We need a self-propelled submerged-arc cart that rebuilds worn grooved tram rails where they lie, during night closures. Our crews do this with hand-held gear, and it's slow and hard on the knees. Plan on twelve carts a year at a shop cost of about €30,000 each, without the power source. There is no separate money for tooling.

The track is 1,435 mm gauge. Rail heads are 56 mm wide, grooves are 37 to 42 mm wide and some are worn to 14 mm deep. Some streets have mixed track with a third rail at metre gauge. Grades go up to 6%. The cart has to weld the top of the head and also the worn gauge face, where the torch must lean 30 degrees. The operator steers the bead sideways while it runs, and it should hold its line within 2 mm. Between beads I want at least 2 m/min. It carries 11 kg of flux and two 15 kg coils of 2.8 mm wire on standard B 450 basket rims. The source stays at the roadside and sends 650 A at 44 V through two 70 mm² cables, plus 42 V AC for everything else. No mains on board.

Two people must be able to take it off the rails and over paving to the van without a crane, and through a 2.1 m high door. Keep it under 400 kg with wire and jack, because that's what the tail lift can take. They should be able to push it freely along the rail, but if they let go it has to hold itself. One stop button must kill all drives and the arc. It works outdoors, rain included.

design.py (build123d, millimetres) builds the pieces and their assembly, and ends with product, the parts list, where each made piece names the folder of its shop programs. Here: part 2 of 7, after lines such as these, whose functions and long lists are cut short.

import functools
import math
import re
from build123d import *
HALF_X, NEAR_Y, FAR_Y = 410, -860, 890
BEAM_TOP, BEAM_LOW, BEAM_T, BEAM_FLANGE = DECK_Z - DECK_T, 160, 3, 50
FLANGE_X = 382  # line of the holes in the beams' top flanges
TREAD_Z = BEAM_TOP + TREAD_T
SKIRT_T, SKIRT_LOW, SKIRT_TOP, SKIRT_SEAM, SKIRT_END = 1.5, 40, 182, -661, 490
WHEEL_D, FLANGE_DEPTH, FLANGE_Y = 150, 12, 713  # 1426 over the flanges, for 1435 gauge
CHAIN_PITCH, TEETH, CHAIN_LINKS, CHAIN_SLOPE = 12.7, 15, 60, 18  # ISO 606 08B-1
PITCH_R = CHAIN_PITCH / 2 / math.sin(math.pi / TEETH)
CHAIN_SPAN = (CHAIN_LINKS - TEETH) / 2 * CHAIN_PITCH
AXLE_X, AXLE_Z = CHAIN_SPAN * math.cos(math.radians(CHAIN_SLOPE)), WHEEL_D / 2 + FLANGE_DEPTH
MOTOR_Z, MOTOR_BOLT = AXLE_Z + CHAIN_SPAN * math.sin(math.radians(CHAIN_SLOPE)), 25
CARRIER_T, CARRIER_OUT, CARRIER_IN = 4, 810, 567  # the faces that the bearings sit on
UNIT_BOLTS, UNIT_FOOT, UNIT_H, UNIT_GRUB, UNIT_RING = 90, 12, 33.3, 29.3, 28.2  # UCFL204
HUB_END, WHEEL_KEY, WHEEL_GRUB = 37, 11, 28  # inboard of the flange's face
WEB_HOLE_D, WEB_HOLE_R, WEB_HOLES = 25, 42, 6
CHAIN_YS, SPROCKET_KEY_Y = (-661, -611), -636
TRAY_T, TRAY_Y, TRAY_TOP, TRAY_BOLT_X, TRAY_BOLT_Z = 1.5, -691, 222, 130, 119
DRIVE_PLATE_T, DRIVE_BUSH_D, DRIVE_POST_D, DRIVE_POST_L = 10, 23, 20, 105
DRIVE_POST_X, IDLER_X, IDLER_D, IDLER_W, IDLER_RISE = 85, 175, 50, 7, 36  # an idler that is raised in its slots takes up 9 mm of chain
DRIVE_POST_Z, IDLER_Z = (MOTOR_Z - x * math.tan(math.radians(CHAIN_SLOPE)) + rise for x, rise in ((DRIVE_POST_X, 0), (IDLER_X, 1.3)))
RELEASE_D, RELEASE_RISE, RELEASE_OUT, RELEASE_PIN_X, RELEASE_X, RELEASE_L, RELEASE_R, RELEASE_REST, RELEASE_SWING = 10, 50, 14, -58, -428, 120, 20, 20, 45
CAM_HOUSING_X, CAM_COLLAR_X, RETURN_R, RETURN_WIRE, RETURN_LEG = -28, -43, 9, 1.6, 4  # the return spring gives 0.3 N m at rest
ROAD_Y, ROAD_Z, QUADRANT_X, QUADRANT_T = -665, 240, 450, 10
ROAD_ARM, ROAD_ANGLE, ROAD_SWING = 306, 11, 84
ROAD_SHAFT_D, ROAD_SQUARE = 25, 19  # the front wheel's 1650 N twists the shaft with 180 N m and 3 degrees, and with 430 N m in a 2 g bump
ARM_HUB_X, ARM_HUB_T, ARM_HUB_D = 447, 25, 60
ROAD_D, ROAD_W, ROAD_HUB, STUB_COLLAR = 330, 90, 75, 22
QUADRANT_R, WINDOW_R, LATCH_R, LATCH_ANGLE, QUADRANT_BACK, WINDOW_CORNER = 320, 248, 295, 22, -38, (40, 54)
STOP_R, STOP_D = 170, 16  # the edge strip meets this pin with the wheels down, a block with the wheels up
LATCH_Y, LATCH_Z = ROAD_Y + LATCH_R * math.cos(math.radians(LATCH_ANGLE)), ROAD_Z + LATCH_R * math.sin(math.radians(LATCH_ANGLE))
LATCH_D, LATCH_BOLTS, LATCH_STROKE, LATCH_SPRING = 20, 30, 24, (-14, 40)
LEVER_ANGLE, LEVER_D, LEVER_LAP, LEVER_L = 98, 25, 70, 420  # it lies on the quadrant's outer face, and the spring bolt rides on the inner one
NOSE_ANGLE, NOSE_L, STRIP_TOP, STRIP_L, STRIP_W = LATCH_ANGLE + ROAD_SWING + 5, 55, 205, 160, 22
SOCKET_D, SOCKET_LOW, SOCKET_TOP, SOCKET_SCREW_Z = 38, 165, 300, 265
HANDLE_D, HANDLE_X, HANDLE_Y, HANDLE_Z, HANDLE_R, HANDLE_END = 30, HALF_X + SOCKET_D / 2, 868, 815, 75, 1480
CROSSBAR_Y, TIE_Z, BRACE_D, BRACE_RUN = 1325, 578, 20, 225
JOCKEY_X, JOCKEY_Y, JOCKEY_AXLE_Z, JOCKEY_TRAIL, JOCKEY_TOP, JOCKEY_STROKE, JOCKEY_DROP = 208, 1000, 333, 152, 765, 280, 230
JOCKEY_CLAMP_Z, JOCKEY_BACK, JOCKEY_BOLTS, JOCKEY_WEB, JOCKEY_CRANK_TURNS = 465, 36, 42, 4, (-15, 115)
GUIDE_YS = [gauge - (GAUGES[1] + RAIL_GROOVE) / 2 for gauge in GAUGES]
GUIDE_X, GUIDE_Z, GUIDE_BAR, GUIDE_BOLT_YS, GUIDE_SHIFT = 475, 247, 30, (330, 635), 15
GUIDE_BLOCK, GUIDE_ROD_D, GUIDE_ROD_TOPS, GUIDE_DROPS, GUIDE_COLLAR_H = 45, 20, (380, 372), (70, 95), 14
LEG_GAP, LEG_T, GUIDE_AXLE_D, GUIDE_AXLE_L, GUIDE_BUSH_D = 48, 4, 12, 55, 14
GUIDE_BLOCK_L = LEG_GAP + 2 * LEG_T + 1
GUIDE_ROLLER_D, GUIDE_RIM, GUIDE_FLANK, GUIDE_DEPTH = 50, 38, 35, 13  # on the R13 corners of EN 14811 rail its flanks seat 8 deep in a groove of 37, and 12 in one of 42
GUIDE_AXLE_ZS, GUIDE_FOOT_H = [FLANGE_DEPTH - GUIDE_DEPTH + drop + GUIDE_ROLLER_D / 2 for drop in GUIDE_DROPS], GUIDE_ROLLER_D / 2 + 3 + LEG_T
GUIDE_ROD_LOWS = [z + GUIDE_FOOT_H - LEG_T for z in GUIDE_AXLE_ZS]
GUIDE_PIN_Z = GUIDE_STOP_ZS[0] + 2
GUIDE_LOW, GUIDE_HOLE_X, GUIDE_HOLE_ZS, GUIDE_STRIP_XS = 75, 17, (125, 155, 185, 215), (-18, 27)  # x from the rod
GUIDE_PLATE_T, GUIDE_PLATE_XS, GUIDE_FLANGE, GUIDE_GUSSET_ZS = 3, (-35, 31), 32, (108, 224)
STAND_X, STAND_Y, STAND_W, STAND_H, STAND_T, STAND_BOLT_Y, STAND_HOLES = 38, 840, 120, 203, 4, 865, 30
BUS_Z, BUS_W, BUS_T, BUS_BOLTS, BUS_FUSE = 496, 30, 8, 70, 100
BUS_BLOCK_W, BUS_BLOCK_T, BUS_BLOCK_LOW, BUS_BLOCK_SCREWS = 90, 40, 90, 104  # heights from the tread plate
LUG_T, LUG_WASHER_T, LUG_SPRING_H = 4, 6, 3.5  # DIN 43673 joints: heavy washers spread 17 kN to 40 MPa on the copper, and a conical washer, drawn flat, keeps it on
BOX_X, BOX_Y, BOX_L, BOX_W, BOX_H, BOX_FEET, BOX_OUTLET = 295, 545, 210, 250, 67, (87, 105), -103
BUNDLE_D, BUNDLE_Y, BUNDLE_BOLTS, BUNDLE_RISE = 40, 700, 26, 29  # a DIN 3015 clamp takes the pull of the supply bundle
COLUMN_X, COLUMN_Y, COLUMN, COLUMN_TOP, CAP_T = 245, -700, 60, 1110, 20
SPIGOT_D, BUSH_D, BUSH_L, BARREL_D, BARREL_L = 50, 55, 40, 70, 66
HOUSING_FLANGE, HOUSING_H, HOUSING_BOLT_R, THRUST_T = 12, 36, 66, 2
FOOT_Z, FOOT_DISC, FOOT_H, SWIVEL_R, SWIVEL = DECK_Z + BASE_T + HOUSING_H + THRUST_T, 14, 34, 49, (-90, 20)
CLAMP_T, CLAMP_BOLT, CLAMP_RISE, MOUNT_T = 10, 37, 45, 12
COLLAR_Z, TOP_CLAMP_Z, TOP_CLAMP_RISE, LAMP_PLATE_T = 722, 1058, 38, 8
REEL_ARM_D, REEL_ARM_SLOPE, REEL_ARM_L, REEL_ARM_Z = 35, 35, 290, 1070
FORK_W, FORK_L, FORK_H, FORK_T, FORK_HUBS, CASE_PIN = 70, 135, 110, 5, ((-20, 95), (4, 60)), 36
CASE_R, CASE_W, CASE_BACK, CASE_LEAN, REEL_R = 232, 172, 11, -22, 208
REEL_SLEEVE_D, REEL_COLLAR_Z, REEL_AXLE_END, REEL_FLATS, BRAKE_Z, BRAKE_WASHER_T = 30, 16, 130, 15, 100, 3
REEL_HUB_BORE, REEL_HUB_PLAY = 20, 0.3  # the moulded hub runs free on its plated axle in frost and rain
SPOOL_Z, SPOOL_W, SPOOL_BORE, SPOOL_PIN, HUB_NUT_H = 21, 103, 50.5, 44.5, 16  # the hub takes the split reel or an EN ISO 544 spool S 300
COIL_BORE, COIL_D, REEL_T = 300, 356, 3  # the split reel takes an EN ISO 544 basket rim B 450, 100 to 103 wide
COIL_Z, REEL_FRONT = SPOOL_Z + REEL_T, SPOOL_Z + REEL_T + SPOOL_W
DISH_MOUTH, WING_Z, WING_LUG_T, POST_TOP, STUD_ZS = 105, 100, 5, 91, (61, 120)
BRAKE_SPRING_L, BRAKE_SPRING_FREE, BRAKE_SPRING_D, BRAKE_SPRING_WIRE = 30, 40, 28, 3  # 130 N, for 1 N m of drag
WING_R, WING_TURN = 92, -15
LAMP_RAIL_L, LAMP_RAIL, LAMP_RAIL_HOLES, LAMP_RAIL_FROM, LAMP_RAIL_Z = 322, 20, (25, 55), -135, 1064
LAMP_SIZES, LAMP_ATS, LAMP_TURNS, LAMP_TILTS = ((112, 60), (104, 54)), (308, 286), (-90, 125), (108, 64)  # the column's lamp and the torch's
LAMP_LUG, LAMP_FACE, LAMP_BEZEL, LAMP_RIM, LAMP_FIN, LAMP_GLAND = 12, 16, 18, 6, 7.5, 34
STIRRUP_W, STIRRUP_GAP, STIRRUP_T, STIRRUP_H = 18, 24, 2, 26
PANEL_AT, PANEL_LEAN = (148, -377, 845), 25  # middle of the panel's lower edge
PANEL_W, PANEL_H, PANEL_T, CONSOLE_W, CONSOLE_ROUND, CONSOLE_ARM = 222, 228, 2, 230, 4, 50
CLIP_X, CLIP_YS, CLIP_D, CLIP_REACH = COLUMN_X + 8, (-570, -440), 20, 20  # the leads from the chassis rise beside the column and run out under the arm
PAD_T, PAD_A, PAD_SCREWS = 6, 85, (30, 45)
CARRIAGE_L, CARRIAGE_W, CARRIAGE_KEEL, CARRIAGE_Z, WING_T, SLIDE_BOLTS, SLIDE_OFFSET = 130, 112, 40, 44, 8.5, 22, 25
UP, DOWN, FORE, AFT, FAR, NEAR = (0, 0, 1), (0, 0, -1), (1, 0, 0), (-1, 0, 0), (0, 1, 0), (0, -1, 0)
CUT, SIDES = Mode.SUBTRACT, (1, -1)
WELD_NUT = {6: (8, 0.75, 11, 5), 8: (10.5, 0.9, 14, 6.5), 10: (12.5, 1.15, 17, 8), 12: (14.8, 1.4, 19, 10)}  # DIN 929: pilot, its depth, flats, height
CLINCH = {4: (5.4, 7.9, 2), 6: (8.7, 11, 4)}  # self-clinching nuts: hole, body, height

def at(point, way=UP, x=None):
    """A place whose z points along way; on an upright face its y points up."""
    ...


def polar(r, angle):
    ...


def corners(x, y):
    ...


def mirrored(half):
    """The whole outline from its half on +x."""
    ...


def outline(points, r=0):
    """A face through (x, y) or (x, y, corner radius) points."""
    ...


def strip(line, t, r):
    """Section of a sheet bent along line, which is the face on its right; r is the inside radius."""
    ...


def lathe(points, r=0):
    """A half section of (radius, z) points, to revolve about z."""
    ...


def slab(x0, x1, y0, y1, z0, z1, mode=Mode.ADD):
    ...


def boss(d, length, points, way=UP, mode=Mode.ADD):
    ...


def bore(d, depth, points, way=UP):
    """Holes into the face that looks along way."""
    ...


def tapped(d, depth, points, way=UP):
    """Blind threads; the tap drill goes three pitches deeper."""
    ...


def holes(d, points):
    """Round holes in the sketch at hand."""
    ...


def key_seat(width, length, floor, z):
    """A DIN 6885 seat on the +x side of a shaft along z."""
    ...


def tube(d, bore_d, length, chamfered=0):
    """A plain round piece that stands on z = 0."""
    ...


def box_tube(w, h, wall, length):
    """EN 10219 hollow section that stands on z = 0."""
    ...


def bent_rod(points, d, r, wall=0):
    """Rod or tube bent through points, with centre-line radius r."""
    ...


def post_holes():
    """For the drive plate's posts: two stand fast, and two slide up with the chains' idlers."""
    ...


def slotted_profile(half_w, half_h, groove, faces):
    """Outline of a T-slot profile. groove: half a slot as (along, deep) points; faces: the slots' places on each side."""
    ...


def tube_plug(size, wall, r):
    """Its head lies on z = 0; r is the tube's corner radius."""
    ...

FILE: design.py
# Travel drive

def make_rail_wheel():
    """z runs inboard from the flange's face."""
    r, tip = WHEEL_D / 2, WHEEL_D / 2 + FLANGE_DEPTH
    with BuildPart() as wheel:
        revolve(lathe([(13.5, HUB_END), (12.5, HUB_END - 1), (12.5, -14), (60, -14), (60, -58), (61, -59), (r - 2, -59), (r, -57), (r, 0), (tip - 2, 3), (tip, 6),
                       (tip, 15), (tip - 3, 18), (25, 18), (25, HUB_END - 1), (24, HUB_END)]), Axis.Z)
        slab(0, 15.8, -4, 4, -14, HUB_END, CUT)  # DIN 6885 keyway 8
        bore(8, 25, [(0, 25, WHEEL_GRUB)], FAR)
        with PolarLocations(WEB_HOLE_R, WEB_HOLES):
            Hole(WEB_HOLE_D / 2)
    return wheel.part


def make_axle():
    """z runs inboard from the flange's face."""
    out, shoulder, end = FLANGE_Y - CARRIER_OUT + 2, FLANGE_Y - CARRIER_OUT + UNIT_H, FLANGE_Y - CARRIER_IN - 2
    with BuildPart() as axle:
        revolve(lathe([(0, out), (9, out), (9.99, out + 1), (9.99, shoulder), (11.5, shoulder), (12.49, shoulder + 1), (12.49, HUB_END), (15, HUB_END), (15, HUB_END + 5),
                       (9.99, HUB_END + 5), (9.99, end - 1), (9, end), (0, end)]), Axis.Z)
        extrude(key_seat(8, 40, 8.5, WHEEL_KEY), amount=10, mode=CUT)
        extrude(key_seat(6, 50, 6.5, FLANGE_Y + SPROCKET_KEY_Y), amount=10, mode=CUT)
    return axle.part


def parallel_key(width, height, length):
    with BuildPart() as key:
        extrude(key_seat(width, length, 0, 0), amount=height)
    return key.part


def bearing_unit(length, width, bolts, hole, foot, top, ring):
    """A UCFL housing with its insert's outer ring."""
    r, eyes = ring / 2 + 0.05, [(s * bolts / 2, 0) for s in SIDES]
    with BuildPart() as unit:
        with BuildSketch():
            Circle(width / 2)
            with Locations(*eyes):
                Circle((length - bolts) / 2)
            make_hull()
            holes(hole, eyes)
        extrude(amount=foot)
        revolve(lathe([(0, foot), (width / 2 - 1, foot), (width / 2 - 2.5, top), (0, top)]), Axis.Z)
        revolve(lathe([(0, 0), (r + 8, 0), (r + 8, 6.5), (r, 6.5), (r, 11), (r + 3, 11), (r + 3, 19), (r, 19), (r, 23.5), (r + 8, 23.5), (r + 8, top), (0, top)]), Axis.Z, mode=CUT)
        boss(6, 10, [(0, width / 2 - 4, 19)], FAR)  # grease nipple
    return unit.part


def bearing_insert(shaft, ring, height, grub):
    """Its inner ring and balls."""
    r = ring / 2
    with BuildPart() as insert:
        revolve(lathe([(shaft / 2, 2.3), (r, 2.3), (r, 11.05), (r + 3, 11.05), (r + 3, 18.95), (r, 18.95), (r, height), (shaft / 2, height)]), Axis.Z)
        bore(6, r, [(0, r, grub)], FAR)
    return insert.part


def make_sprocket():
    with BuildPart() as sprocket:
        with BuildSketch():
            Circle(33)
            with PolarLocations(PITCH_R, TEETH):
                Circle(4.35, mode=CUT)
            with PolarLocations(PITCH_R + 3, TEETH):
                Circle(5.3, mode=CUT)
        extrude(amount=3.6, both=True)
        boss(45, 20.8, [(0, 0, 3.6)])
        Hole(10)
        slab(0, 12.8, -3, 3, -4, 25, CUT)
        bore(6, 23, [(0, 23, 14)], FAR)
    return sprocket.part


def make_chain():
    """The first sprocket turns about the origin, the second stands on +x."""
    with BuildPart() as chain:
        with BuildSketch(Plane.XY.offset(3.9), Plane.XY.offset(-7.3)):  # side plates
            with Locations((CHAIN_SPAN / 2, 0)):
                SlotCenterToCenter(CHAIN_SPAN, 2 * PITCH_R + 11.8)
                SlotCenterToCenter(CHAIN_SPAN, 2 * PITCH_R - 11.8, mode=CUT)
        extrude(amount=3.4)
        boss(8.5, 17, [(*p, -8.5) for p in chain_pins()])
    return chain.part


def chain_pins():
    run, pins = CHAIN_SPAN / CHAIN_PITCH, []
    for k in range(CHAIN_LINKS // 2):  # from the top of the first sprocket; the other half is the same, turned
        x, y = (k * CHAIN_PITCH, PITCH_R) if k < run else polar(PITCH_R, 90 - (k - run) * 360 / TEETH)
        x += CHAIN_SPAN * (k >= run)
        pins += [(x, y), (CHAIN_SPAN - x, -y)]
    return pins


def make_drive_plate():
    """Carries the outer end of the clutch's stub shaft."""
    end, low = IDLER_X + 16, IDLER_Z - 16
    with BuildPart() as plate:
        with BuildSketch():
            add(outline(mirrored([(DRIVE_POST_X, DRIVE_POST_Z - 16), (IDLER_X - 16, low), (end, low), (end, IDLER_Z + IDLER_RISE + 16), (20, MOTOR_Z + 24)]), 8))
            holes(DRIVE_BUSH_D, [(0, MOTOR_Z)])
            post_holes()
        extrude(amount=DRIVE_PLATE_T)
    return plate.part


def make_drive_post():
    return tube(DRIVE_POST_D, 11, DRIVE_POST_L)


def make_chain_idler():
    """It turns on its post between two grip rings."""
    return tube(IDLER_D, DRIVE_POST_D + 0.5, IDLER_W, 1)


def make_grip_ring():
    return tube(36.5, DRIVE_POST_D - 0.06, 3)


def make_chain_tray():
    """Closes the chains' bay from below; it comes off downward."""
    inside, inner_top, hub = HALF_X - 5, TRAY_BOLT_Z + 10, 27
    with BuildPart() as tray:
        extrude(Plane.YZ * strip([(TRAY_Y, TRAY_TOP), (TRAY_Y, SKIRT_LOW), (-CARRIER_IN, SKIRT_LOW), (-CARRIER_IN, inner_top)], TRAY_T, TRAY_T), amount=inside, both=True)
        for s in SIDES:
            slab(s * (IDLER_X - DRIVE_POST_D), s * inside, -CARRIER_IN - 4 * TRAY_T, -CARRIER_IN, SKIRT_LOW, inner_top, CUT)  # clears the idler's post and the bearing
            slab(s * (HALF_X - BEAM_FLANGE - 4), s * inside, TRAY_Y, TRAY_Y + TRAY_T, BEAM_LOW - 3, TRAY_TOP, CUT)
            slab(s * AXLE_X - hub, s * AXLE_X + hub, TRAY_Y, TRAY_Y + TRAY_T, AXLE_Z, TRAY_TOP, CUT)
        bore(2 * hub, TRAY_T, [(s * AXLE_X, TRAY_Y, AXLE_Z) for s in SIDES], NEAR)
        bore(CLINCH[6][0], TRAY_T, [(s * TRAY_BOLT_X, -CARRIER_IN, TRAY_BOLT_Z) for s in SIDES], FAR)
    return tray.part


def make_travel_motor():
    """Its shaft points along +z from the mounting face."""
    with BuildPart() as motor:
        with BuildSketch():
            with Locations((0, 8)):
                RectangleRounded(100, 112, 14)
        extrude(amount=-72)
        boss(70, 50, [(-50, 30, -37)], AFT)  # first worm stage
        boss(63, 130, [(-100, 30, -37)], AFT)
        boss(44, 26, [(-230, 30, -37)], AFT)  # encoder
        revolve(lathe([(0, 0), (10.03, 0), (10.03, -15), (35.1, -15), (35.1, -40), (10.03, -40), (10.03, -60), (0, -60)]), Axis.Z, mode=CUT)
        bore(6, 14, corners(MOTOR_BOLT, MOTOR_BOLT))
    return motor.part


def make_travel_shaft():
    with BuildPart() as shaft:
        revolve(lathe([(0, 32), (9.99, 32), (9.99, -15.1), (35, -15.1), (35, -39.9), (9.99, -39.9), (9.99, -59.9), (0, -59.9)]), Axis.Z)  # with the worm wheel
        extrude(key_seat(6, 20, 6.5, 20), amount=10, mode=CUT)
    return shaft.part


def make_clutch_coil():
    with BuildPart() as coil:
        revolve(lathe([(23, 0), (44, 0), (44, 28), (23, 28), (23, 20), (27, 20), (27, 10), (23, 10)]), Axis.Z)
        boss(26, 56, [(CAM_HOUSING_X, RELEASE_RISE, RELEASE_OUT)], FORE)  # houses the release cam
        slab(40, 60, -8, 16, 2, 26)  # terminal box, with the contact that shuts when the teeth are in
        for d, x, depth in ((12.1, CAM_HOUSING_X, 50), (18.2, -5.1, 10.2)):
            bore(d, depth, [(x, RELEASE_RISE, RELEASE_OUT)], AFT)
        rise, out = polar(RETURN_R, RELEASE_REST)
        bore(RETURN_WIRE + 0.1, RETURN_LEG, [(CAM_HOUSING_X, RELEASE_RISE + rise, RELEASE_OUT + out)], AFT)
        bore(6.6, 28, [(x, y, 28) for x, y in corners(MOTOR_BOLT, MOTOR_BOLT)])
    return coil.part


def make_clutch_rotor():
    end = DRIVE_POST_L + DRIVE_PLATE_T + 2
    with BuildPart() as rotor:
        revolve(lathe([(10, 3), (22.95, 3), (22.95, 10.1), (26.9, 10.1), (26.9, 19.9), (22.95, 19.9), (22.95, 33), (14, 33), (14, -CHAIN_YS[1] - CARRIER_IN - 3.6),
                       (9.99, -CHAIN_YS[1] - CARRIER_IN - 3.6), (9.99, end - 1), (9, end), (0, end), (0, 30), (10, 30)]), Axis.Z)
        slab(0, 12.8, -3, 3, 3, 30, CUT)
        extrude(key_seat(6, 50, 6.5, -SPROCKET_KEY_Y - CARRIER_IN), amount=10, mode=CUT)
    return rotor.part


def make_release_cam():
    """It parts the clutch's teeth with no supply, but only while it is held: its swing ends short of its centre. It lies along x."""
    with BuildPart() as cam:
        for d, start, end in ((20, RELEASE_PIN_X - 10, CAM_COLLAR_X), (24, CAM_COLLAR_X - 5, CAM_COLLAR_X), (12, CAM_COLLAR_X, 21), (18, -5, 5)):
            boss(d, end - start, [(start, 0, 0)], FORE)
        bore(RELEASE_D + 0.1, 20, [(RELEASE_PIN_X - 10, 0, 0)], AFT)
        bore(4, 20, [(RELEASE_PIN_X, 10, 0)], FAR)
        bore(RETURN_WIRE + 0.1, RETURN_LEG, [(CAM_COLLAR_X, 0, RETURN_R)], FORE)
    return cam.part


def make_return_spring():
    """Turns the release cam back; one leg stands in the cam's collar, one in the housing."""
    gap = CAM_HOUSING_X - CAM_COLLAR_X
    with BuildPart() as spring:
        with Locations(at((CAM_COLLAR_X + 0.5, 0, 0), FORE)):
            add(tube(2 * RETURN_R + RETURN_WIRE + 0.1, 2 * RETURN_R - RETURN_WIRE - 0.1, gap - 1))
        boss(RETURN_WIRE, gap + 2 * RETURN_LEG, [(CAM_COLLAR_X - RETURN_LEG, 0, RETURN_R)], FORE)
    return spring.part


def make_release_rod():
    """Its handle hangs outside the rear skirt."""
    with BuildPart() as rod:
        add(bent_rod([(RELEASE_PIN_X + 10, 0, 0), (RELEASE_X, 0, 0), (RELEASE_X, 0, -RELEASE_L)], RELEASE_D, RELEASE_R))
        bore(4, 2 * RELEASE_D, [(RELEASE_PIN_X, RELEASE_D, 0)], FAR)
    return rod.part


# Road wheels

def make_road_shaft():
    end, r = ARM_HUB_X + ARM_HUB_T - 2, ROAD_SHAFT_D / 2 + 1
    with BuildPart() as shaft:
        boss(ROAD_SHAFT_D, 2 * end, [(-end, 0, 0)], FORE)
        for s, k in corners(1, 1):
            slab(s * ARM_HUB_X, s * end, k * ROAD_SQUARE / 2, k * r, -r, r, CUT)
            slab(s * ARM_HUB_X, s * end, -r, r, k * ROAD_SQUARE / 2, k * r, CUT)
        for s in SIDES:
            tapped(8, 20, [(s * end, 0, 0)], (s, 0, 0))
    return shaft.part


def shaft_hole():
    """Fits the road shaft's square."""
    RectangleRounded(ROAD_SQUARE + 0.2, ROAD_SQUARE + 0.2, 1.5, mode=CUT)


def make_road_arm():
    with BuildPart() as arm:
        with BuildSketch():
            with Locations(Pos(polar(ROAD_ARM / 2, ROAD_ANGLE)) * Rot(0, 0, ROAD_ANGLE)):
                RectangleRounded(ROAD_ARM + 70, 70, 6)
            shaft_hole()
            holes(20.4, [polar(ROAD_ARM, ROAD_ANGLE)])
        extrude(amount=ARM_HUB_T)
    return arm.part


def make_quadrant_hub():
    with BuildPart() as hub:
        with BuildSketch():
            Circle(ARM_HUB_D / 2)
            shaft_hole()
        extrude(amount=ARM_HUB_T)
    return hub.part


def make_quadrant():
    heel = STRIP_TOP - STRIP_L - 5
    with BuildSketch() as window:
        Circle(WINDOW_R)
        with Locations(WINDOW_CORNER):
            Rectangle(WINDOW_R, WINDOW_R, align=Align.MIN, mode=Mode.INTERSECT)
        fillet(window.vertices(), 20)
    with BuildPart() as quadrant:
        with BuildSketch():
            with BuildLine():
                ThreePointArc(polar(QUADRANT_R, 20), polar(QUADRANT_R, 60), polar(QUADRANT_R, NOSE_ANGLE))
                Polyline(polar(QUADRANT_R, NOSE_ANGLE), polar(QUADRANT_R - NOSE_L, NOSE_ANGLE), (QUADRANT_BACK - 25, STRIP_TOP + 35))
                RadiusArc((QUADRANT_BACK - 25, STRIP_TOP + 35), (QUADRANT_BACK, STRIP_TOP + 5), 31)
                Polyline((QUADRANT_BACK, STRIP_TOP + 5), (QUADRANT_BACK, heel), (-45, heel - 15), (-45, -45), (45, -45), polar(ROAD_ARM + 32, ROAD_ANGLE - 7),
                         polar(ROAD_ARM + 34, 16), polar(QUADRANT_R, 20))
            make_face()
            add(window.sketch, mode=CUT)
            holes(ARM_HUB_D + 0.4, [(0, 0)])
            holes(20.4, [polar(ROAD_ARM, ROAD_ANGLE)])
            holes(LATCH_D + 1, [polar(LATCH_R, LATCH_ANGLE), polar(LATCH_R, LATCH_ANGLE + ROAD_SWING)])
        extrude(amount=QUADRANT_T)
    return quadrant.part


def edge_bar(length):
    """Flat bar that lies along x on an edge of the quadrant, flush with its outer face."""
    with BuildPart() as bar:
        slab(0, length, -QUADRANT_T, 0, 0, STRIP_W)
    return bar.part


def make_nose_block():
    return edge_bar(NOSE_L)


def make_edge_strip():
    return edge_bar(STRIP_L)


def make_stop_pin():
    r, tip = STOP_D / 2, QUADRANT_X - HALF_X - 2
    with BuildPart() as pin:
        revolve(lathe([(0, -BEAM_T), (r, -BEAM_T), (r, 0), (20, 0), (20, 8), (r + 2, 8), (r, 10), (r, tip - 1), (r - 1, tip), (0, tip)]), Axis.Z)
    return pin.part


def make_stub_axle():
    end = STUB_COLLAR + ROAD_HUB + 0.5
    with BuildPart() as stub:
        revolve(lathe([(0, -8), (9, -8), (10, -7), (10, 0), (16, 0), (16, STUB_COLLAR - 4), (13, STUB_COLLAR), (9.98, STUB_COLLAR), (9.98, end - 1), (9, end), (0, end)]), Axis.Z)
        tapped(8, 20, [(0, 0, end)])
    return stub.part


def make_end_washer():
    return tube(30, 8.4, 3)


def make_road_rim():
    mid = ROAD_HUB / 2
    with BuildPart() as rim:
        half = [(10, mid), (26, mid), (26, 3), (50, 3), (50, 32), (62, 35), (64, 32), (53, 28)]
        revolve(lathe([(r, mid + z) for r, z in half] + [(r, mid - z) for r, z in half[::-1]]), Axis.Z)
        boss(13, 18, [(*polar(38, a), mid - 9) for a in (45, 135, 225, 315)])  # rim bolts
    return rim.part


def make_road_tyre():
    r, w, mid = ROAD_D / 2, ROAD_W / 2, ROAD_HUB / 2
    with BuildPart() as tyre:
        half = [(53, 28), (64, 32), (90, w, 50), (r - 4, w, 24), (r, 12, 0)]
        revolve(lathe([(p[0], mid + p[1], *p[2:]) for p in half] + [(p[0], mid - p[1], *p[2:]) for p in half[::-1]]), Axis.Z)
        for z in (-24, -12, 0, 12, 24):  # grooves
            revolve(lathe([(r - 6, mid + z - 1.5), (r + 1, mid + z - 1.5), (r + 1, mid + z + 1.5), (r - 6, mid + z + 1.5)]), Axis.Z, mode=CUT)
    return tyre.part


def make_road_lever():
    return tube(LEVER_D, LEVER_D - 5, LEVER_L)


def grip(bore_d, length):
    with BuildPart() as piece:
        revolve(lathe([(0, 0), (0.975 * bore_d / 2, 0), (0.975 * bore_d / 2, -length), (bore_d / 2 + 3, -length), (bore_d / 2 + 3, 4, 3), (0, 4)]), Axis.Z)
    return piece.part


def make_spring_bolt_body():
    """Its bolt lies along x, with the screws across the origin."""
    rise = LATCH_Z - TREAD_Z
    with BuildPart() as body:
        slab(-26, 44, -LATCH_BOLTS - 11, LATCH_BOLTS + 11, 0, 4)
        with BuildSketch(Plane.YZ.offset(-26), Plane.YZ.offset(40)):
            add(outline(mirrored([(LATCH_BOLTS + 4, 4), (14, rise + 20, 10)])))
            holes(LATCH_D + 0.2, [(0, rise)])
        extrude(amount=4)
        bore(9, 4, [(0, s * LATCH_BOLTS, 4) for s in SIDES])
    return body.part


def make_spring_bolt():
    rise = LATCH_Z - TREAD_Z
    with BuildPart() as bolt:
        add(bent_rod([(FLANGE_X - QUADRANT_X - QUADRANT_T - 6, 0, rise), (100, 0, rise), (100, 115, rise)], LATCH_D, 25))
        boss(LATCH_D + 8, 8, [(-22, 0, rise)], FORE)  # collar
        boss(LATCH_D + 3, 62 - LATCH_STROKE, [(-22, 0, rise)], FORE)  # sleeve, which ends the stroke
    return bolt.part


# Handle, jockey wheels and guides

def make_handle_socket():
    with BuildPart() as socket:
        add(tube(SOCKET_D, HANDLE_D + 1, SOCKET_TOP - SOCKET_LOW))
        bore(WELD_NUT[8][0], SOCKET_D / 2, [(SOCKET_D / 2, 0, SOCKET_SCREW_Z - SOCKET_LOW)], FORE)
    return socket.part


def make_handle_side():
    return bent_rod([(0, 0, 0), (0, 0, HANDLE_Z - SOCKET_LOW), (0, HANDLE_END - HANDLE_Y, HANDLE_Z - SOCKET_LOW)], HANDLE_D, HANDLE_R, 2)


def make_switch_grip():
    """The clutch lets go only while the fingers press the pad under this grip."""
    with BuildPart() as piece:
        add(grip(HANDLE_D, 110))
        with BuildSketch(Plane.XZ.offset(HANDLE_D / 2 + 1)), Locations((0, -55)):
            SlotOverall(80, 12, rotation=90)
        extrude(amount=5)
    return piece.part


def make_handle_plug():
    """Its hole lets the grip's lead out, and water."""
    with BuildPart() as plug:
        add(tube_plug(HANDLE_D, 2, HANDLE_D / 2))
        Hole(2.6)
    return plug.part


def make_crossbar():
    half = HANDLE_X - 6
    with BuildPart() as bar:
        boss(HANDLE_D, 2 * half, [(-half, 0, 0)], FORE)
        bore(HANDLE_D - 4, 2 * half, [(half, 0, 0)], FORE)
        bore(HANDLE_D, 2 * HANDLE_D, [(s * HANDLE_X, 0, HANDLE_D) for s in SIDES])  # coped to the sides
    return bar.part


def make_tie_bar():
    return box_tube(20, 40, 2, 2 * HANDLE_X - HANDLE_D)


def mitred_tube(d, wall, length, start, end):
    """Along z; each cut leans about y by its angle."""
    with BuildPart() as piece:
        with Locations((0, 0, -d)):
            add(tube(d, d - 2 * wall, length + 2 * d))
        split(bisect_by=Plane((0, 0, 0), z_dir=(-math.tan(math.radians(start)), 0, 1)))
        split(bisect_by=Plane((0, 0, length), z_dir=(-math.tan(math.radians(end)), 0, 1)), keep=Keep.BOTTOM)
    return piece.part


def make_handle_brace():
    return mitred_tube(BRACE_D, 2, BRACE_RUN * math.sqrt(2), 45, -45)


def make_jockey_bracket():
    deep = JOCKEY_Y - JOCKEY_BACK - FAR_Y
    with BuildPart() as bracket:
        extrude(strip([(68, 0), (68, deep), (-68, deep), (-68, 0)], JOCKEY_WEB, JOCKEY_WEB), amount=300)
        bore(11, JOCKEY_WEB, [(s * JOCKEY_BOLTS, deep, 265) for s in SIDES], FAR)
        bore(11, 136, [(68, deep / 2 - 6, z) for z in (160, 210, 260)], FORE)
    return bracket.part


def make_jockey_clamp():
    with BuildPart() as clamp:
        slab(-58, 58, -JOCKEY_BACK, 6 - JOCKEY_BACK, -35, 35)
        boss(62, 70, [(0, 0, -35)])
        boss(22, 14, [(0, 28, 0)], FAR)
        Hole(24.1)
        bore(12, 42, [(0, 42, 0)], FAR)
        bore(11, 6, [(s * JOCKEY_BOLTS, -JOCKEY_BACK, 0) for s in SIDES], NEAR)
    return clamp.part


def make_jockey_screw():
    """Its tip lies on the origin."""
    with BuildPart() as screw:
        revolve(lathe([(0, 0), (6, 0), (6, 28), (18, 28, 3), (18, 50, 5), (0, 50)]), Axis.Z)
    return screw.part


def make_jockey_tube():
    """Heights are from the axle."""
    top = JOCKEY_TOP - JOCKEY_AXLE_Z
    with BuildPart() as outer:
        revolve(lathe([(21.2, 40), (24, 40), (24, top), (8.1, top), (8.1, top - 8), (21.2, top - 8)]), Axis.Z)
    return outer.part


def make_jockey_leg():
    with BuildPart() as leg:
        revolve(lathe([(0, -18), (21, -18), (21, 390), (8.1, 390), (8.1, 360), (17, 360), (17, 20), (0, 20)]), Axis.Z)
        slab(2, 34, -34, 34, -16, 16)
        with BuildSketch(Plane.XZ.offset(30), Plane.XZ.offset(-34)):
            with Locations((JOCKEY_TRAIL / 2 + 10, 0)):
                SlotOverall(JOCKEY_TRAIL + 20, 40)
        extrude(amount=4)
        boss(19.9, 68, [(JOCKEY_TRAIL, -34, 0)], FAR)
    return leg.part


def make_jockey_crank():
    top = JOCKEY_TOP - JOCKEY_AXLE_Z
    with BuildPart() as crank:
        revolve(lathe([(0, 50), (8, 50), (8, top - 14), (14, top - 14), (14, top - 8.1), (8, top - 8.1), (8, top + 0.1), (13, top + 0.1), (13, top + 6), (8, top + 6), (8, top + 30), (0, top + 30)]), Axis.Z)
        add(bent_rod([(0, 0, top + 20), (80, 0, top + 20), (80, 0, top + 70)], 10, 12))
    return crank.part


def make_jockey_knob():
    with BuildPart() as knob:
        boss(22, 40, [(0, 0, 0)])
        with BuildSketch(Plane.XY.offset(36)):
            SlotOverall(56, 24)
        extrude(amount=26)
        fillet(knob.edges().group_by(Axis.Z)[-1], 5)
        bore(10, 25, [(0, 0, 0)], DOWN)
    return knob.part

def make_jockey_rim():
    with BuildPart() as rim:
        half = [(10, 29.5), (18, 29.5), (24, 5), (66, 3), (70, 22), (78, 24), (78, 20), (74, 19)]
        revolve(lathe(half + [(r, -z) for r, z in half[::-1]]), Axis.Z)
        with PolarLocations(45, 6):
            Box(48, 6, 26)
    return rim.part


def make_jockey_tyre():
    with BuildPart() as tyre:
        half = [(74, 19), (78, 20), (78, 25), (100, 25, 14)]
        revolve(lathe(half + [(r, -z, *rest) for r, z, *rest in half[::-1]]), Axis.Z)
    return tyre.part


def make_guide_bar():
    with BuildPart() as bar:
        slab(-GUIDE_BAR / 2, GUIDE_BAR / 2, -GUIDE_BAR / 2, GUIDE_BAR / 2, 0, GUIDE_YS[1] - GUIDE_YS[0])
        bore(11, GUIDE_BAR, [(GUIDE_BAR / 2, 0, y - GUIDE_YS[0]) for y in GUIDE_BOLT_YS], FORE)
    return bar.part


def make_guide_spacer():
    return tube(25, 11, GUIDE_X - GUIDE_BAR / 2 - HALF_X)


def make_guide_block():
    with BuildPart() as block:
        Box(GUIDE_BLOCK, GUIDE_BLOCK_L, GUIDE_BAR)
        Hole(GUIDE_ROD_D / 2 + 0.05)
        bore(8, GUIDE_BLOCK / 2, [(GUIDE_BLOCK / 2, 0, 0)], FORE)
    return block.part


def make_guide_rod():
    with BuildPart() as rod:
        add(tube(GUIDE_ROD_D, 0, GUIDE_ROD_TOPS[0] - GUIDE_ROD_LOWS[0], 1))
        bore(4, GUIDE_ROD_D, [(0, GUIDE_ROD_D / 2, GUIDE_PIN_Z - GUIDE_ROD_LOWS[0])], FAR)  # stop pin
    return rod.part


def make_far_guide_rod():
    return tube(GUIDE_ROD_D, 0, GUIDE_ROD_TOPS[1] - GUIDE_ROD_LOWS[1], 1)


def make_guide_foot():
    """A fork on the rod's end; the roller's axle lies on the origin."""
    side, low = LEG_GAP / 2 + LEG_T, -GUIDE_AXLE_D / 2 - 5
    with BuildPart() as foot:
        extrude(Plane.YZ * strip([(side, low), (side, GUIDE_FOOT_H), (-side, GUIDE_FOOT_H), (-side, low)], LEG_T, LEG_T), amount=GUIDE_BLOCK / 2, both=True)
        bore(GUIDE_ROD_D + 0.2, LEG_T, [(0, 0, GUIDE_FOOT_H)])
        bore(GUIDE_AXLE_D, 2 * side, [(0, side, 0)], FAR)
    return foot.part


def make_guide_strip():
    """Hangs behind the near rod, and keeps its foot square to the rail."""
    (rear, front), top = GUIDE_STRIP_XS, GUIDE_Z + GUIDE_BAR / 2
    with BuildPart() as plate:
        with BuildSketch():
            add(outline([(rear, GUIDE_LOW), (front, GUIDE_LOW), (front, top), (rear, top)], 4))
            holes(6.6, [(GUIDE_HOLE_X, z) for z in GUIDE_HOLE_ZS])
        extrude(amount=LEG_T)
    return plate.part


def make_guide_plate():
    """Hangs before the far rod, shields its roller and keeps its foot square to the rail."""
    (rear, front), back = GUIDE_PLATE_XS, -GUIDE_BLOCK_L / 2
    with BuildPart() as plate:
        with BuildSketch(Plane.XY.offset(GUIDE_LOW)):
            add(strip([(front, back), (rear, back), (rear, back - GUIDE_FLANGE)], GUIDE_PLATE_T, GUIDE_PLATE_T))
        extrude(amount=GUIDE_Z - GUIDE_LOW)
        slab(rear, 1 - GUIDE_BLOCK / 2, back - GUIDE_FLANGE, back, GUIDE_Z - GUIDE_BAR / 2 - 2, GUIDE_Z, CUT)  # clears the bar
        bore(6.6, GUIDE_PLATE_T, [(GUIDE_HOLE_X, back, z) for z in (GUIDE_LOW + 18, *GUIDE_HOLE_ZS[1:])] + [(-GUIDE_HOLE_X + 3, back, z) for z in GUIDE_HOLE_ZS[1:3]], FAR)
    return plate.part


def make_guide_gusset():
    """Stands in the corner between the guide plate and its flange."""
    long, short = GUIDE_PLATE_XS[1] - GUIDE_PLATE_XS[0] - GUIDE_PLATE_T, GUIDE_FLANGE - GUIDE_PLATE_T
    with BuildPart() as gusset:
        with BuildSketch():
            add(outline([(4, 0), (long, 0), (long, -6), (8, -short), (0, -short), (0, -4)]))
        extrude(amount=GUIDE_PLATE_T)
    return gusset.part


def make_guide_roller():
    r, side = GUIDE_ROLLER_D / 2, LEG_GAP / 2 - 0.2
    half = [(GUIDE_BUSH_D / 2, side), (r - (side - GUIDE_RIM / 2) / math.tan(math.radians(GUIDE_FLANK)), side), (r, GUIDE_RIM / 2)]
    with BuildPart() as roller:
        revolve(lathe(half + [(x, -z) for x, z in half[::-1]]), Axis.Z)
    return roller.part


def make_guide_collar():
    """Keeps the far guide's depth once it is set."""
    with BuildPart() as collar:
        Cylinder(18, GUIDE_COLLAR_H)
        Hole(GUIDE_ROD_D / 2 + 0.02)
        bore(8, 18, [(18, 0, 0)], FORE)
    return collar.part


def make_clamping_lever():  # M8 x 20, 63 long
    with BuildPart() as lever:
        revolve(lathe([(0, -20), (4, -20), (4, 0), (6.5, 0), (6.5, 6), (9.2, 6), (8, 26, 2), (0, 26)]), Axis.Z)
        extrude(Plane.XZ * outline([(0, 13), (24, 19), (63, 31, 3), (63, 39, 3), (22, 27), (0, 24)]), amount=5.5, both=True)
    return lever.part


def bearing_ring(inner, outer, width):
    return tube(outer, inner, width)


# Current bar and deck box

def make_bus_stand():
    with BuildPart() as stand:
        extrude(Plane.YZ * strip([(0, STAND_H), (0, 0), (FAR_Y - STAND_Y, 0)], STAND_T, STAND_T), amount=STAND_W / 2, both=True)
        bore(7, STAND_T, [(s * STAND_HOLES, STAND_BOLT_Y - STAND_Y, STAND_T) for s in SIDES])
        bore(6.6, STAND_T, [(s * STAND_HOLES, 0, BUS_BLOCK_SCREWS) for s in SIDES], NEAR)
        bore(9, STAND_T, [(s * STAND_HOLES, 0, 55) for s in SIDES], NEAR)
    return stand.part


def make_bus_insulator():
    """The bar lies on its top."""
    with BuildPart() as block:
        slab(-BUS_BLOCK_W / 2, BUS_BLOCK_W / 2, BUS_BLOCK_LOW, BUS_Z - TREAD_Z, 0, BUS_BLOCK_T)
        bore(6.6, BUS_BLOCK_T, [(s * STAND_HOLES, BUS_BLOCK_SCREWS, BUS_BLOCK_T) for s in SIDES])
        tapped(6, 20, [(s * STAND_HOLES, BUS_Z - TREAD_Z, BUS_BLOCK_T / 2) for s in SIDES], FAR)
    return block.part


def make_bus_bar():
    rear, front = -BUS_BOLTS - 18, BUS_FUSE + 12
    with BuildPart() as bar:
        with BuildSketch():
            with Locations(((rear + front) / 2, 0)):
                RectangleRounded(front - rear, BUS_W, 4)
            holes(13, [(s * BUS_BOLTS, 0) for s in SIDES])
            holes(6.6, [(s * STAND_HOLES, 0) for s in SIDES])
            holes(6, [(BUS_FUSE, 0)])
        extrude(amount=BUS_T)
    return bar.part


def make_sense_fuse():
    with BuildPart() as holder:
        revolve(lathe([(0, -7), (3, -7), (3, 0), (7, 0), (7, 42), (4, 48), (0, 48)]), Axis.Z)
    return holder.part


def bundle_block(height, seat):
    """A half of the bundle's clamp, or its cover."""
    with BuildPart() as block:
        slab(-15, 15, -BUNDLE_BOLTS - 9.5, BUNDLE_BOLTS + 9.5, 0, height)
        bore(7, height, [(0, s * BUNDLE_BOLTS, height) for s in SIDES])
        if seat:
            bore(BUNDLE_D, 30, [(15, 0, height)], FORE)
    return block.part


def make_cable_lug():  # DIN 46235, 70 mm2, M12; the cable leaves along +x
    with BuildPart() as lug:
        with BuildSketch():
            with Locations((8, 0)):
                SlotOverall(42, 25)
            holes(13, [(0, 0)])
        extrude(amount=LUG_T)
        boss(16.5, 34, [(24, 0, 10.5)], FORE)
        bore(11.5, 28, [(58, 0, 10.5)], FORE)
    return lug.part


def make_lug_sleeve():
    with BuildPart() as sleeve:
        boss(20.5, 52, [(30, 0, 10.5)], FORE)
        bore(16.5, 52, [(82, 0, 10.5)], FORE)
    return sleeve.part


def make_lug_washer():  # DIN 7349, M12
    return tube(30, 13, LUG_WASHER_T)


def make_lug_spring_washer():  # DIN 6796, M12
    return tube(29, 13, LUG_SPRING_H)


BOX_UNITS = {"converter": ((-52, 10), (84, 170, 40)), "drive": ((45, 0), (84, 56, 36)), "contactor": ((45, 82), (70, 45, 48)),
             "amplifier": ((-40, 109), (70, 22, 54))}  # middle, size
BOX_DRIVES = (-46, 20)
BOX_SOCKET, BOX_GLANDS, BOX_FRONT_GLAND, TERMINAL_STEP = -74, (-40, -8, 24), (BOX_L / 2, 85, 36), 7


def unit_screws(name, y=None):
    (x, own), (length, width, _) = BOX_UNITS[name]
    return [(x + s * (length / 2 - 5), own if y is None else y) for s in SIDES]


def make_deck_box():
    lid = corners(BOX_L / 2 - 8, BOX_W / 2 - 8)
    with BuildPart() as box:
        with BuildSketch():
            RectangleRounded(BOX_L, BOX_W, 6)
        extrude(amount=BOX_H - 4)
        slab(3 - BOX_L / 2, BOX_L / 2 - 3, 3 - BOX_W / 2, BOX_W / 2 - 3, 5, BOX_H, CUT)
        boss(13, BOX_H - 4, lid)
        bore(4, 14, [(x, y, BOX_H - 4) for x, y in lid])
        bore(6.6, 5, [(x, y, 5) for x, y in corners(*BOX_FEET)])
        bore(16, 5, [(0, BOX_OUTLET, 5)])
        bore(4, 4.5, [(x, y, 5) for x, y in box_threads()])
        bore(16, 3, [(x, -BOX_W / 2, 36) for x in BOX_GLANDS], NEAR)
        bore(16, 3, [BOX_FRONT_GLAND], FORE)
        bore(20, 3, [(BOX_SOCKET, -BOX_W / 2, 36)], NEAR)
    return box.part


def box_threads():
    return unit_screws("converter") + unit_screws("contactor") + unit_screws("amplifier") + [p for y in BOX_DRIVES for p in unit_screws("drive", y)]


def make_deck_box_lid():
    with BuildPart() as lid:
        with BuildSketch():
            RectangleRounded(BOX_L, BOX_W, 6)
            holes(4.5, corners(BOX_L / 2 - 8, BOX_W / 2 - 8))
        extrude(amount=4)
    return lid.part


def box_unit(name):
    length, width, height = BOX_UNITS[name][1]
    with BuildPart() as unit:
        slab(-length / 2, length / 2, -width / 2, width / 2, 0, 2)
        slab(11 - length / 2, length / 2 - 11, -width / 2, width / 2, 2, height)
        slab(-length / 2, length / 2, -width / 2, 10 - width / 2, height - 14, height, CUT)  # step for the terminals
        boss(5, 3, [(k * TERMINAL_STEP, 5 - width / 2, height - 14) for k in range(-3, 4)])
        bore(4.5, 2, [(s * (length / 2 - 5), 0, 2) for s in SIDES])
    return unit.part


def make_supply_socket():
    with BuildPart() as socket:
        revolve(lathe([(0, -10), (10, -10), (10, 0), (13, 0), (13, 6), (11.5, 6), (11.5, 18), (0, 18)]), Axis.Z)
    return socket.part


def make_supply_plug():
    with BuildPart() as plug:
        revolve(lathe([(0, 18.5), (11.5, 18.5), (11.5, 6), (14, 6), (14, 26), (12.5, 28), (12.5, 62), (9, 74), (0, 74)]), Axis.Z)
    return plug.part


# Column

def make_swivel_housing():
    with BuildPart() as housing:
        revolve(lathe([(BUSH_D / 2 + 1, HOUSING_H), (BUSH_D / 2, HOUSING_H - 1), (BUSH_D / 2, 1 - BARREL_L), (BUSH_D / 2 + 1, -BARREL_L), (BARREL_D / 2 - 1, -BARREL_L),
                       (BARREL_D / 2, 1 - BARREL_L), (BARREL_D / 2, 0), (75, 0), (75, HOUSING_FLANGE - 1), (74, HOUSING_FLANGE), (58, HOUSING_FLANGE), (58, HOUSING_H - 1), (57, HOUSING_H)]), Axis.Z)
        bore(9, HOUSING_FLANGE, [(x, y, HOUSING_FLANGE) for x, y in corners(*polar(HOUSING_BOLT_R, 45))])
        tapped(8, 16, [(s * SWIVEL_R, 0, HOUSING_H) for s in SIDES])
    return housing.part


def make_thrust_washer():
    with BuildPart() as washer:
        with BuildSketch():
            Circle(57)
            holes(SPIGOT_D + 1, [(0, 0)])
            holes(8.5, [(s * SWIVEL_R, 0) for s in SIDES])
        extrude(amount=THRUST_T)
    return washer.part


def make_column_foot():
    low, r = -BARREL_L - HOUSING_H - THRUST_T, SPIGOT_D / 2 - 0.025
    with BuildPart() as foot:
        revolve(lathe([(12.5, low), (r - 1, low), (r, low + 1), (r, 0), (60, 0), (60, FOOT_DISC - 1), (59, FOOT_DISC), (40, FOOT_DISC), (40, FOOT_H), (12.5, FOOT_H)]), Axis.Z)
        with BuildSketch():
            for turn in (0, 180):  # the clamp screws end the swivel in these
                SlotArc(Edge.make_three_point_arc(*[polar(SWIVEL_R, turn + a) for a in (0.5 - SWIVEL[1], -sum(SWIVEL) / 2, -0.5 - SWIVEL[0])]), 9)
        extrude(amount=FOOT_DISC, mode=CUT)
    return foot.part


def make_column():
    return box_tube(COLUMN, COLUMN, 4, COLUMN_TOP - FOOT_Z - FOOT_H)


def make_column_cap():
    with BuildPart() as cap:
        with BuildSketch():
            RectangleRounded(COLUMN + 8, COLUMN + 8, 5)
            holes(16, [(0, 0)])
        extrude(amount=CAP_T)
    return cap.part


def make_clamp_plate():
    with BuildPart() as plate:
        with BuildSketch():
            RectangleRounded(2 * CLAMP_BOLT + 28, 2 * CLAMP_RISE + 28, 8)
            holes(11, corners(CLAMP_BOLT, CLAMP_RISE))
        extrude(amount=CLAMP_T)
    return plate.part


def make_slide_mount():
    with BuildPart() as plate:
        with BuildSketch():
            RectangleRounded(2 * CLAMP_BOLT + 36, 2 * CLAMP_RISE + 30, 8)
            holes(10, corners(CLAMP_BOLT, CLAMP_RISE))
            holes(6, corners(SLIDE_BOLTS, SLIDE_BOLTS))
        extrude(amount=MOUNT_T)
    return plate.part


def make_collar_plate():
    with BuildPart() as plate:
        with BuildSketch():
            add(outline(mirrored([(26, -42), (30, -26), (50, -16), (50, 16), (30, 28)]), 6))
            holes(11, [(s * CLAMP_BOLT, 0) for s in SIDES])
        extrude(amount=CLAMP_T)
    return plate.part


def make_console_arm_plate():
    with BuildPart() as plate:
        with BuildSketch():
            add(outline(mirrored([(50, -24), (50, 40)]), 6))
            holes(10, [(s * CLAMP_BOLT, 0) for s in SIDES])
        extrude(amount=CLAMP_T)
    return plate.part


CONSOLE_ARM_Y, CONSOLE_ARM_END, CONSOLE_ARM_Z = COLUMN_Y + COLUMN / 2 + CLAMP_T, PANEL_AT[1] + 35, COLLAR_Z + 8
POST_H = PANEL_AT[2] - (COLUMN_X - PANEL_AT[0]) * math.tan(math.radians(PANEL_LEAN)) - PAD_T / math.cos(math.radians(PANEL_LEAN)) - CONSOLE_ARM_Z - CONSOLE_ARM / 2


def make_console_arm():
    with BuildPart() as arm:
        add(box_tube(CONSOLE_ARM, CONSOLE_ARM, 3, CONSOLE_ARM_END - CONSOLE_ARM_Y))
        bore(5, 3, [(COLUMN_X - CLIP_X, -CONSOLE_ARM / 2, y - CONSOLE_ARM_Y) for y in CLIP_YS], NEAR)
    return arm.part


def make_cable_clip():
    """Its tab lies on z = 0, with the screw on the origin."""
    with BuildPart() as clip:
        slab(-7, CLIP_REACH, -6, 6, 0, 1.6)
        boss(CLIP_D + 3, 12, [(CLIP_REACH, -6, CLIP_D / 2 + 2)], FAR)
        bore(CLIP_D, 12, [(CLIP_REACH, 6, CLIP_D / 2 + 2)], FAR)
        bore(5.3, 1.6, [(0, 0, 1.6)])
    return clip.part


def make_console_post():
    with BuildPart() as post:
        add(box_tube(40, 40, 3, 2 * POST_H))
        split(bisect_by=Plane((0, 0, POST_H), z_dir=(math.tan(math.radians(PANEL_LEAN)), 0, 1)), keep=Keep.BOTTOM)
    return post.part


def make_console_pad():
    with BuildPart() as pad:
        with BuildSketch():
            RectangleRounded(100, 120, 8)
            holes(6, corners(*PAD_SCREWS))
        extrude(amount=PAD_T)
    return pad.part


def make_reel_arm_plate():
    with BuildPart() as plate:
        with BuildSketch():
            RectangleRounded(2 * CLAMP_BOLT + 28, 2 * (COLUMN_TOP - TOP_CLAMP_Z), 6)
            holes(10, corners(CLAMP_BOLT, TOP_CLAMP_RISE))
        extrude(amount=CLAMP_T)
    return plate.part


def make_lamp_plate():
    top = COLUMN_TOP - TOP_CLAMP_Z
    with BuildPart() as plate:
        with BuildSketch():
            add(outline([(-52, -top), (52, -top), (70, -10), (70, top), (-52, top), (-130, 34), (-130, -8), (-52, -16)], 6))
            holes(11, corners(CLAMP_BOLT, TOP_CLAMP_RISE))
            holes(5, [(LAMP_RAIL_FROM + y, LAMP_RAIL_Z - TOP_CLAMP_Z) for y in LAMP_RAIL_HOLES])
        extrude(amount=LAMP_PLATE_T)
    return plate.part


def make_reel_arm():
    return mitred_tube(REEL_ARM_D, 3, REEL_ARM_L, REEL_ARM_SLOPE, 0)


def make_reel_fork():
    w = FORK_W / 2
    with BuildPart() as fork:
        extrude(Plane.YZ * strip([(-w, FORK_L), (-w, 0), (w, 0), (w, FORK_L)], FORK_T, FORK_T), amount=FORK_H / 2, both=True)
        for s, (x, z) in zip((-1, 1), FORK_HUBS):
            bore(17, FORK_T, [(x, s * w, z)], (0, s, 0))
            bore(5, FORK_T, [(x + polar(CASE_PIN, REEL_ARM_SLOPE + CASE_LEAN - 90)[0], s * w, z + polar(CASE_PIN, REEL_ARM_SLOPE + CASE_LEAN - 90)[1])], (0, s, 0))
    return fork.part


def case_outline(grow):
    return Face(Wire.make_circle(CASE_R + grow)).fuse(outline(mirrored(
        [(48 + grow / 2, -246 - grow, 8), (72 + grow, -200, 0), (72 + grow, 200, 0), (48 + grow / 2, 246 + grow, 8)]))).clean()


def make_reel_case():
    """Open toward +z; the wire leaves by a slot in either ridge."""
    with BuildPart() as case:
        extrude(Pos(0, 0, CASE_BACK - 3) * case_outline(0), amount=CASE_W - CASE_BACK - 17)
        fillet(case.edges().group_by(Axis.Z)[0], 6)
        extrude(Pos(0, 0, CASE_W - 20) * case_outline(6), amount=5)
        extrude(Pos(0, 0, CASE_W - 15) * case_outline(12), amount=15)
        with BuildSketch():  # stiffening star on the back
            Circle(80)
            with PolarLocations(0, 4, 20):
                add(outline([(0, -20), (205, -62), (205, 62), (0, 20)]))
        extrude(amount=CASE_BACK - 3)
        extrude(Pos(0, 0, CASE_BACK) * case_outline(-3), amount=CASE_W, mode=CUT)
        extrude(Pos(0, 0, CASE_W - 12) * case_outline(9), amount=12, mode=CUT)
        with BuildSketch(Plane.YZ.offset(30)), Locations(*[(s * 231.5, COIL_Z + SPOOL_W / 2) for s in SIDES]):
            RectangleRounded(17, 98, 7)
        extrude(amount=70, mode=CUT)
        bore(REEL_SLEEVE_D + 0.5, CASE_BACK, [(0, 0, CASE_BACK)])
        bore(5.5, CASE_BACK, [(CASE_PIN, 0, CASE_BACK)])
    return case.part


def make_reel_axle():
    """Its shoulder reaches through the case and is drawn onto the steel fork; its flats keep the brake washer from turning."""
    r, journal, end = REEL_SLEEVE_D / 2, (REEL_HUB_BORE - REEL_HUB_PLAY) / 2, REEL_AXLE_END
    with BuildPart() as axle:
        revolve(lathe([(0, -28), (6.5, -28), (8, -26.5), (8, 0), (r, 0), (r, CASE_BACK), (20, CASE_BACK), (20, REEL_COLLAR_Z), (journal, REEL_COLLAR_Z), (journal, end - 1), (9, end), (0, end)]), Axis.Z)
        for s in SIDES:
            slab(s * REEL_FLATS / 2, s * 11, -11, 11, BRAKE_Z - 2, end, CUT)
        tapped(8, 20, [(0, 0, end)])
    return axle.part


def make_brake_washer():
    with BuildPart() as washer:
        add(tube(36, 0, BRAKE_WASHER_T))
        with BuildSketch():
            Circle(REEL_HUB_BORE / 2)
            Rectangle(REEL_FLATS + 0.3, 22, mode=Mode.INTERSECT)
        extrude(amount=BRAKE_WASHER_T, mode=CUT)
    return washer.part


def make_brake_spring():
    return tube(BRAKE_SPRING_D, BRAKE_SPRING_D - 2 * BRAKE_SPRING_WIRE, BRAKE_SPRING_L)


def make_reel_hub():  # for a 50.5 bore, 103 wide, EN ISO 544
    r, end = REEL_HUB_BORE / 2, SPOOL_Z + SPOOL_W + HUB_NUT_H
    with BuildPart() as hub:
        revolve(lathe([(r, REEL_COLLAR_Z), (55, REEL_COLLAR_Z), (55, SPOOL_Z), (25, SPOOL_Z), (25, end), (19, end), (19, BRAKE_Z), (r, BRAKE_Z)]), Axis.Z)
        boss(9.5, 12, [(SPOOL_PIN, 0, SPOOL_Z)])  # drive pin
    return hub.part


def make_hub_nut():
    with BuildPart() as nut:
        with BuildSketch():
            Circle(29)
            with PolarLocations(28.5, 6):
                Circle(3)
            Circle(25, mode=CUT)
        extrude(amount=HUB_NUT_H)
    return nut.part


def make_brake_knob():
    with BuildPart() as knob:
        revolve(lathe([(0, -17), (4, -17), (4, 0), (18, 0), (18, 8), (0, 8)]), Axis.Z)
        extrude(Plane.YZ * outline(mirrored([(17, 8), (17, 22, 12)])), amount=5, both=True)
    return knob.part


WING_SEATS = [polar(WING_R, WING_TURN + a) for a in (0, 180)]


def make_reel():
    """The split reel's body: back flange, core, hub sleeve, and two posts for the studs."""
    core, inner = COIL_BORE / 2 - 0.5, SPOOL_BORE / 2
    with BuildPart() as reel:
        revolve(lathe([(inner, SPOOL_Z), (REEL_R, SPOOL_Z), (REEL_R, COIL_Z), (core, COIL_Z), (core, REEL_FRONT - 8), (core - REEL_T, REEL_FRONT - 8), (core - REEL_T, COIL_Z),
                       (32, COIL_Z), (32, SPOOL_Z + SPOOL_W), (inner, SPOOL_Z + SPOOL_W)]), Axis.Z)
        with Locations((0, 0, COIL_Z + 12)), PolarLocations((core + 29) / 2, 6, WING_TURN):  # spokes
            Box(core - 32, REEL_T, 24)
        boss(30, POST_TOP - COIL_Z, [(*seat, COIL_Z) for seat in WING_SEATS])
        bore(10, POST_TOP - STUD_ZS[0], [(*seat, POST_TOP) for seat in WING_SEATS])
        boss(18, 13, [(SPOOL_PIN, 0, COIL_Z)])
        bore(10, 14, [(SPOOL_PIN, 0, SPOOL_Z)], DOWN)
    return reel.part


def make_reel_flange():
    """Comes off for loading. Its skirt centres it in the core, and the wing nuts draw it onto the coil, clear of the posts."""
    face, rim, skirt = REEL_FRONT + REEL_T, REEL_FRONT + 8, COIL_BORE / 2 - REEL_T - 0.8
    eyes = [polar(REEL_R - 16, a) for a in (143, 323)]
    with BuildPart() as flange:
        revolve(lathe([(DISH_MOUTH, WING_Z - WING_LUG_T), (skirt - 22, WING_Z - WING_LUG_T), (skirt, WING_Z + 10), (skirt, REEL_FRONT), (REEL_R, REEL_FRONT), (REEL_R, rim), (REEL_R - REEL_T, rim),
                       (REEL_R - REEL_T, face), (skirt, face), (skirt, rim), (skirt - REEL_T, rim), (skirt - REEL_T, WING_Z + 12), (skirt - 22, WING_Z), (DISH_MOUTH, WING_Z)]), Axis.Z)
        with Locations((0, 0, face + 2)), PolarLocations((REEL_R + skirt - REEL_T) / 2, 12, 8):  # ribs
            Box(REEL_R - skirt, REEL_T, 5)
        boss(40, WING_LUG_T, [(*seat, WING_Z) for seat in WING_SEATS], DOWN)
        bore(11, WING_LUG_T, [(*seat, WING_Z) for seat in WING_SEATS])
        boss(22, 4, [(*eye, face) for eye in eyes])
        bore(11, REEL_T + 4, [(*eye, face + 4) for eye in eyes])
    return flange.part


def make_wire_coil():
    return tube(COIL_D, COIL_BORE, SPOOL_W)


def make_wing_nut():  # DIN 315, M10
    with BuildPart() as nut:
        revolve(lathe([(0, 0), (10, 0), (8, 13), (0, 13)]), Axis.Z)
        extrude(Plane.XZ * outline(mirrored([(8, 3), (26, 23, 2), (17, 26.5, 2), (7, 13)])), amount=2, both=True)
        Hole(5)
    return nut.part


LAMP_RAIL_SECTION = slotted_profile(LAMP_RAIL / 2, LAMP_RAIL / 2, [(2, 0), (2, 2)], [[0]] * 4)


def make_lamp_rail():
    with BuildPart() as rail:
        extrude(outline(LAMP_RAIL_SECTION), amount=LAMP_RAIL_L)
        bore(5.5, LAMP_RAIL, [(LAMP_RAIL / 2, 0, z) for z in LAMP_RAIL_HOLES], FORE)
        bore(6.6, LAMP_RAIL, [(LAMP_RAIL / 2, 0, z) for z in LAMP_ATS], FORE)
    return rail.part


def lamp_section(size, inset, rise):
    """A lamp's square with its cut corners, at rise behind its face."""
    half, cut = size / 2 - inset, 11 - inset / 2
    return Pos(LAMP_LUG + size / 2, 0, rise - LAMP_FACE) * outline(mirrored([(half - cut, -half), (half, cut - half), (half, half - cut), (half - cut, half)]), 5)


def work_lamp(size, depth):
    """It tilts about y on its lug, and shines along -z."""
    back, middle = depth - LAMP_FACE, LAMP_LUG + size / 2
    with BuildPart() as lamp:
        loft([lamp_section(size, 1, LAMP_BEZEL), lamp_section(size, 3, depth - 5), lamp_section(size, 9, depth)], ruled=True)
        with Locations((middle, 0, back)), GridLocations(1, LAMP_FIN, 1, int((size - 26) / LAMP_FIN)):
            Box(size, 0.6 * LAMP_FIN, 2 * (depth - LAMP_BEZEL - 2), mode=CUT)  # leaves the fins
        extrude(lamp_section(size, 0, 0), amount=LAMP_BEZEL)
        extrude(lamp_section(size, 12, LAMP_BEZEL), amount=depth - LAMP_BEZEL - 12)
        extrude(lamp_section(size, LAMP_RIM, 0), amount=3, mode=CUT)
        boss(12, 16, [(LAMP_GLAND, 0, back - 14)])
        extrude(Plane.XZ * outline([(LAMP_LUG + 4, -12), (LAMP_LUG + 4, 8), (-8, 8, 7), (-8, -8, 7)]), amount=STIRRUP_GAP / 2, both=True)
        bore(6.4, STIRRUP_GAP, [(0, STIRRUP_GAP / 2, 0)], FAR)
    return lamp.part


def lamp_lens(size):
    with BuildPart() as lens:
        extrude(lamp_section(size, LAMP_RIM, 0), amount=3)
    return lens.part


def make_lamp_stirrup():
    """Swivels on its screw; the pivot's screw draws its ears onto the lamp's lug."""
    side, top = STIRRUP_GAP / 2 + STIRRUP_T, STIRRUP_H + STIRRUP_W / 2
    with BuildPart() as stirrup:
        extrude(Plane.YZ * strip([(-side, top), (-side, 0), (side, 0), (side, top)], STIRRUP_T, STIRRUP_T), amount=STIRRUP_W / 2, both=True)
        fillet(stirrup.edges().filter_by(Axis.Y).group_by(Axis.Z)[-1], STIRRUP_W / 2 - 0.5)
        bore(6.4, 2 * side, [(0, side, STIRRUP_H)], FAR)
        bore(6.4, STIRRUP_T, [(0, 0, STIRRUP_T)])
    return stirrup.part
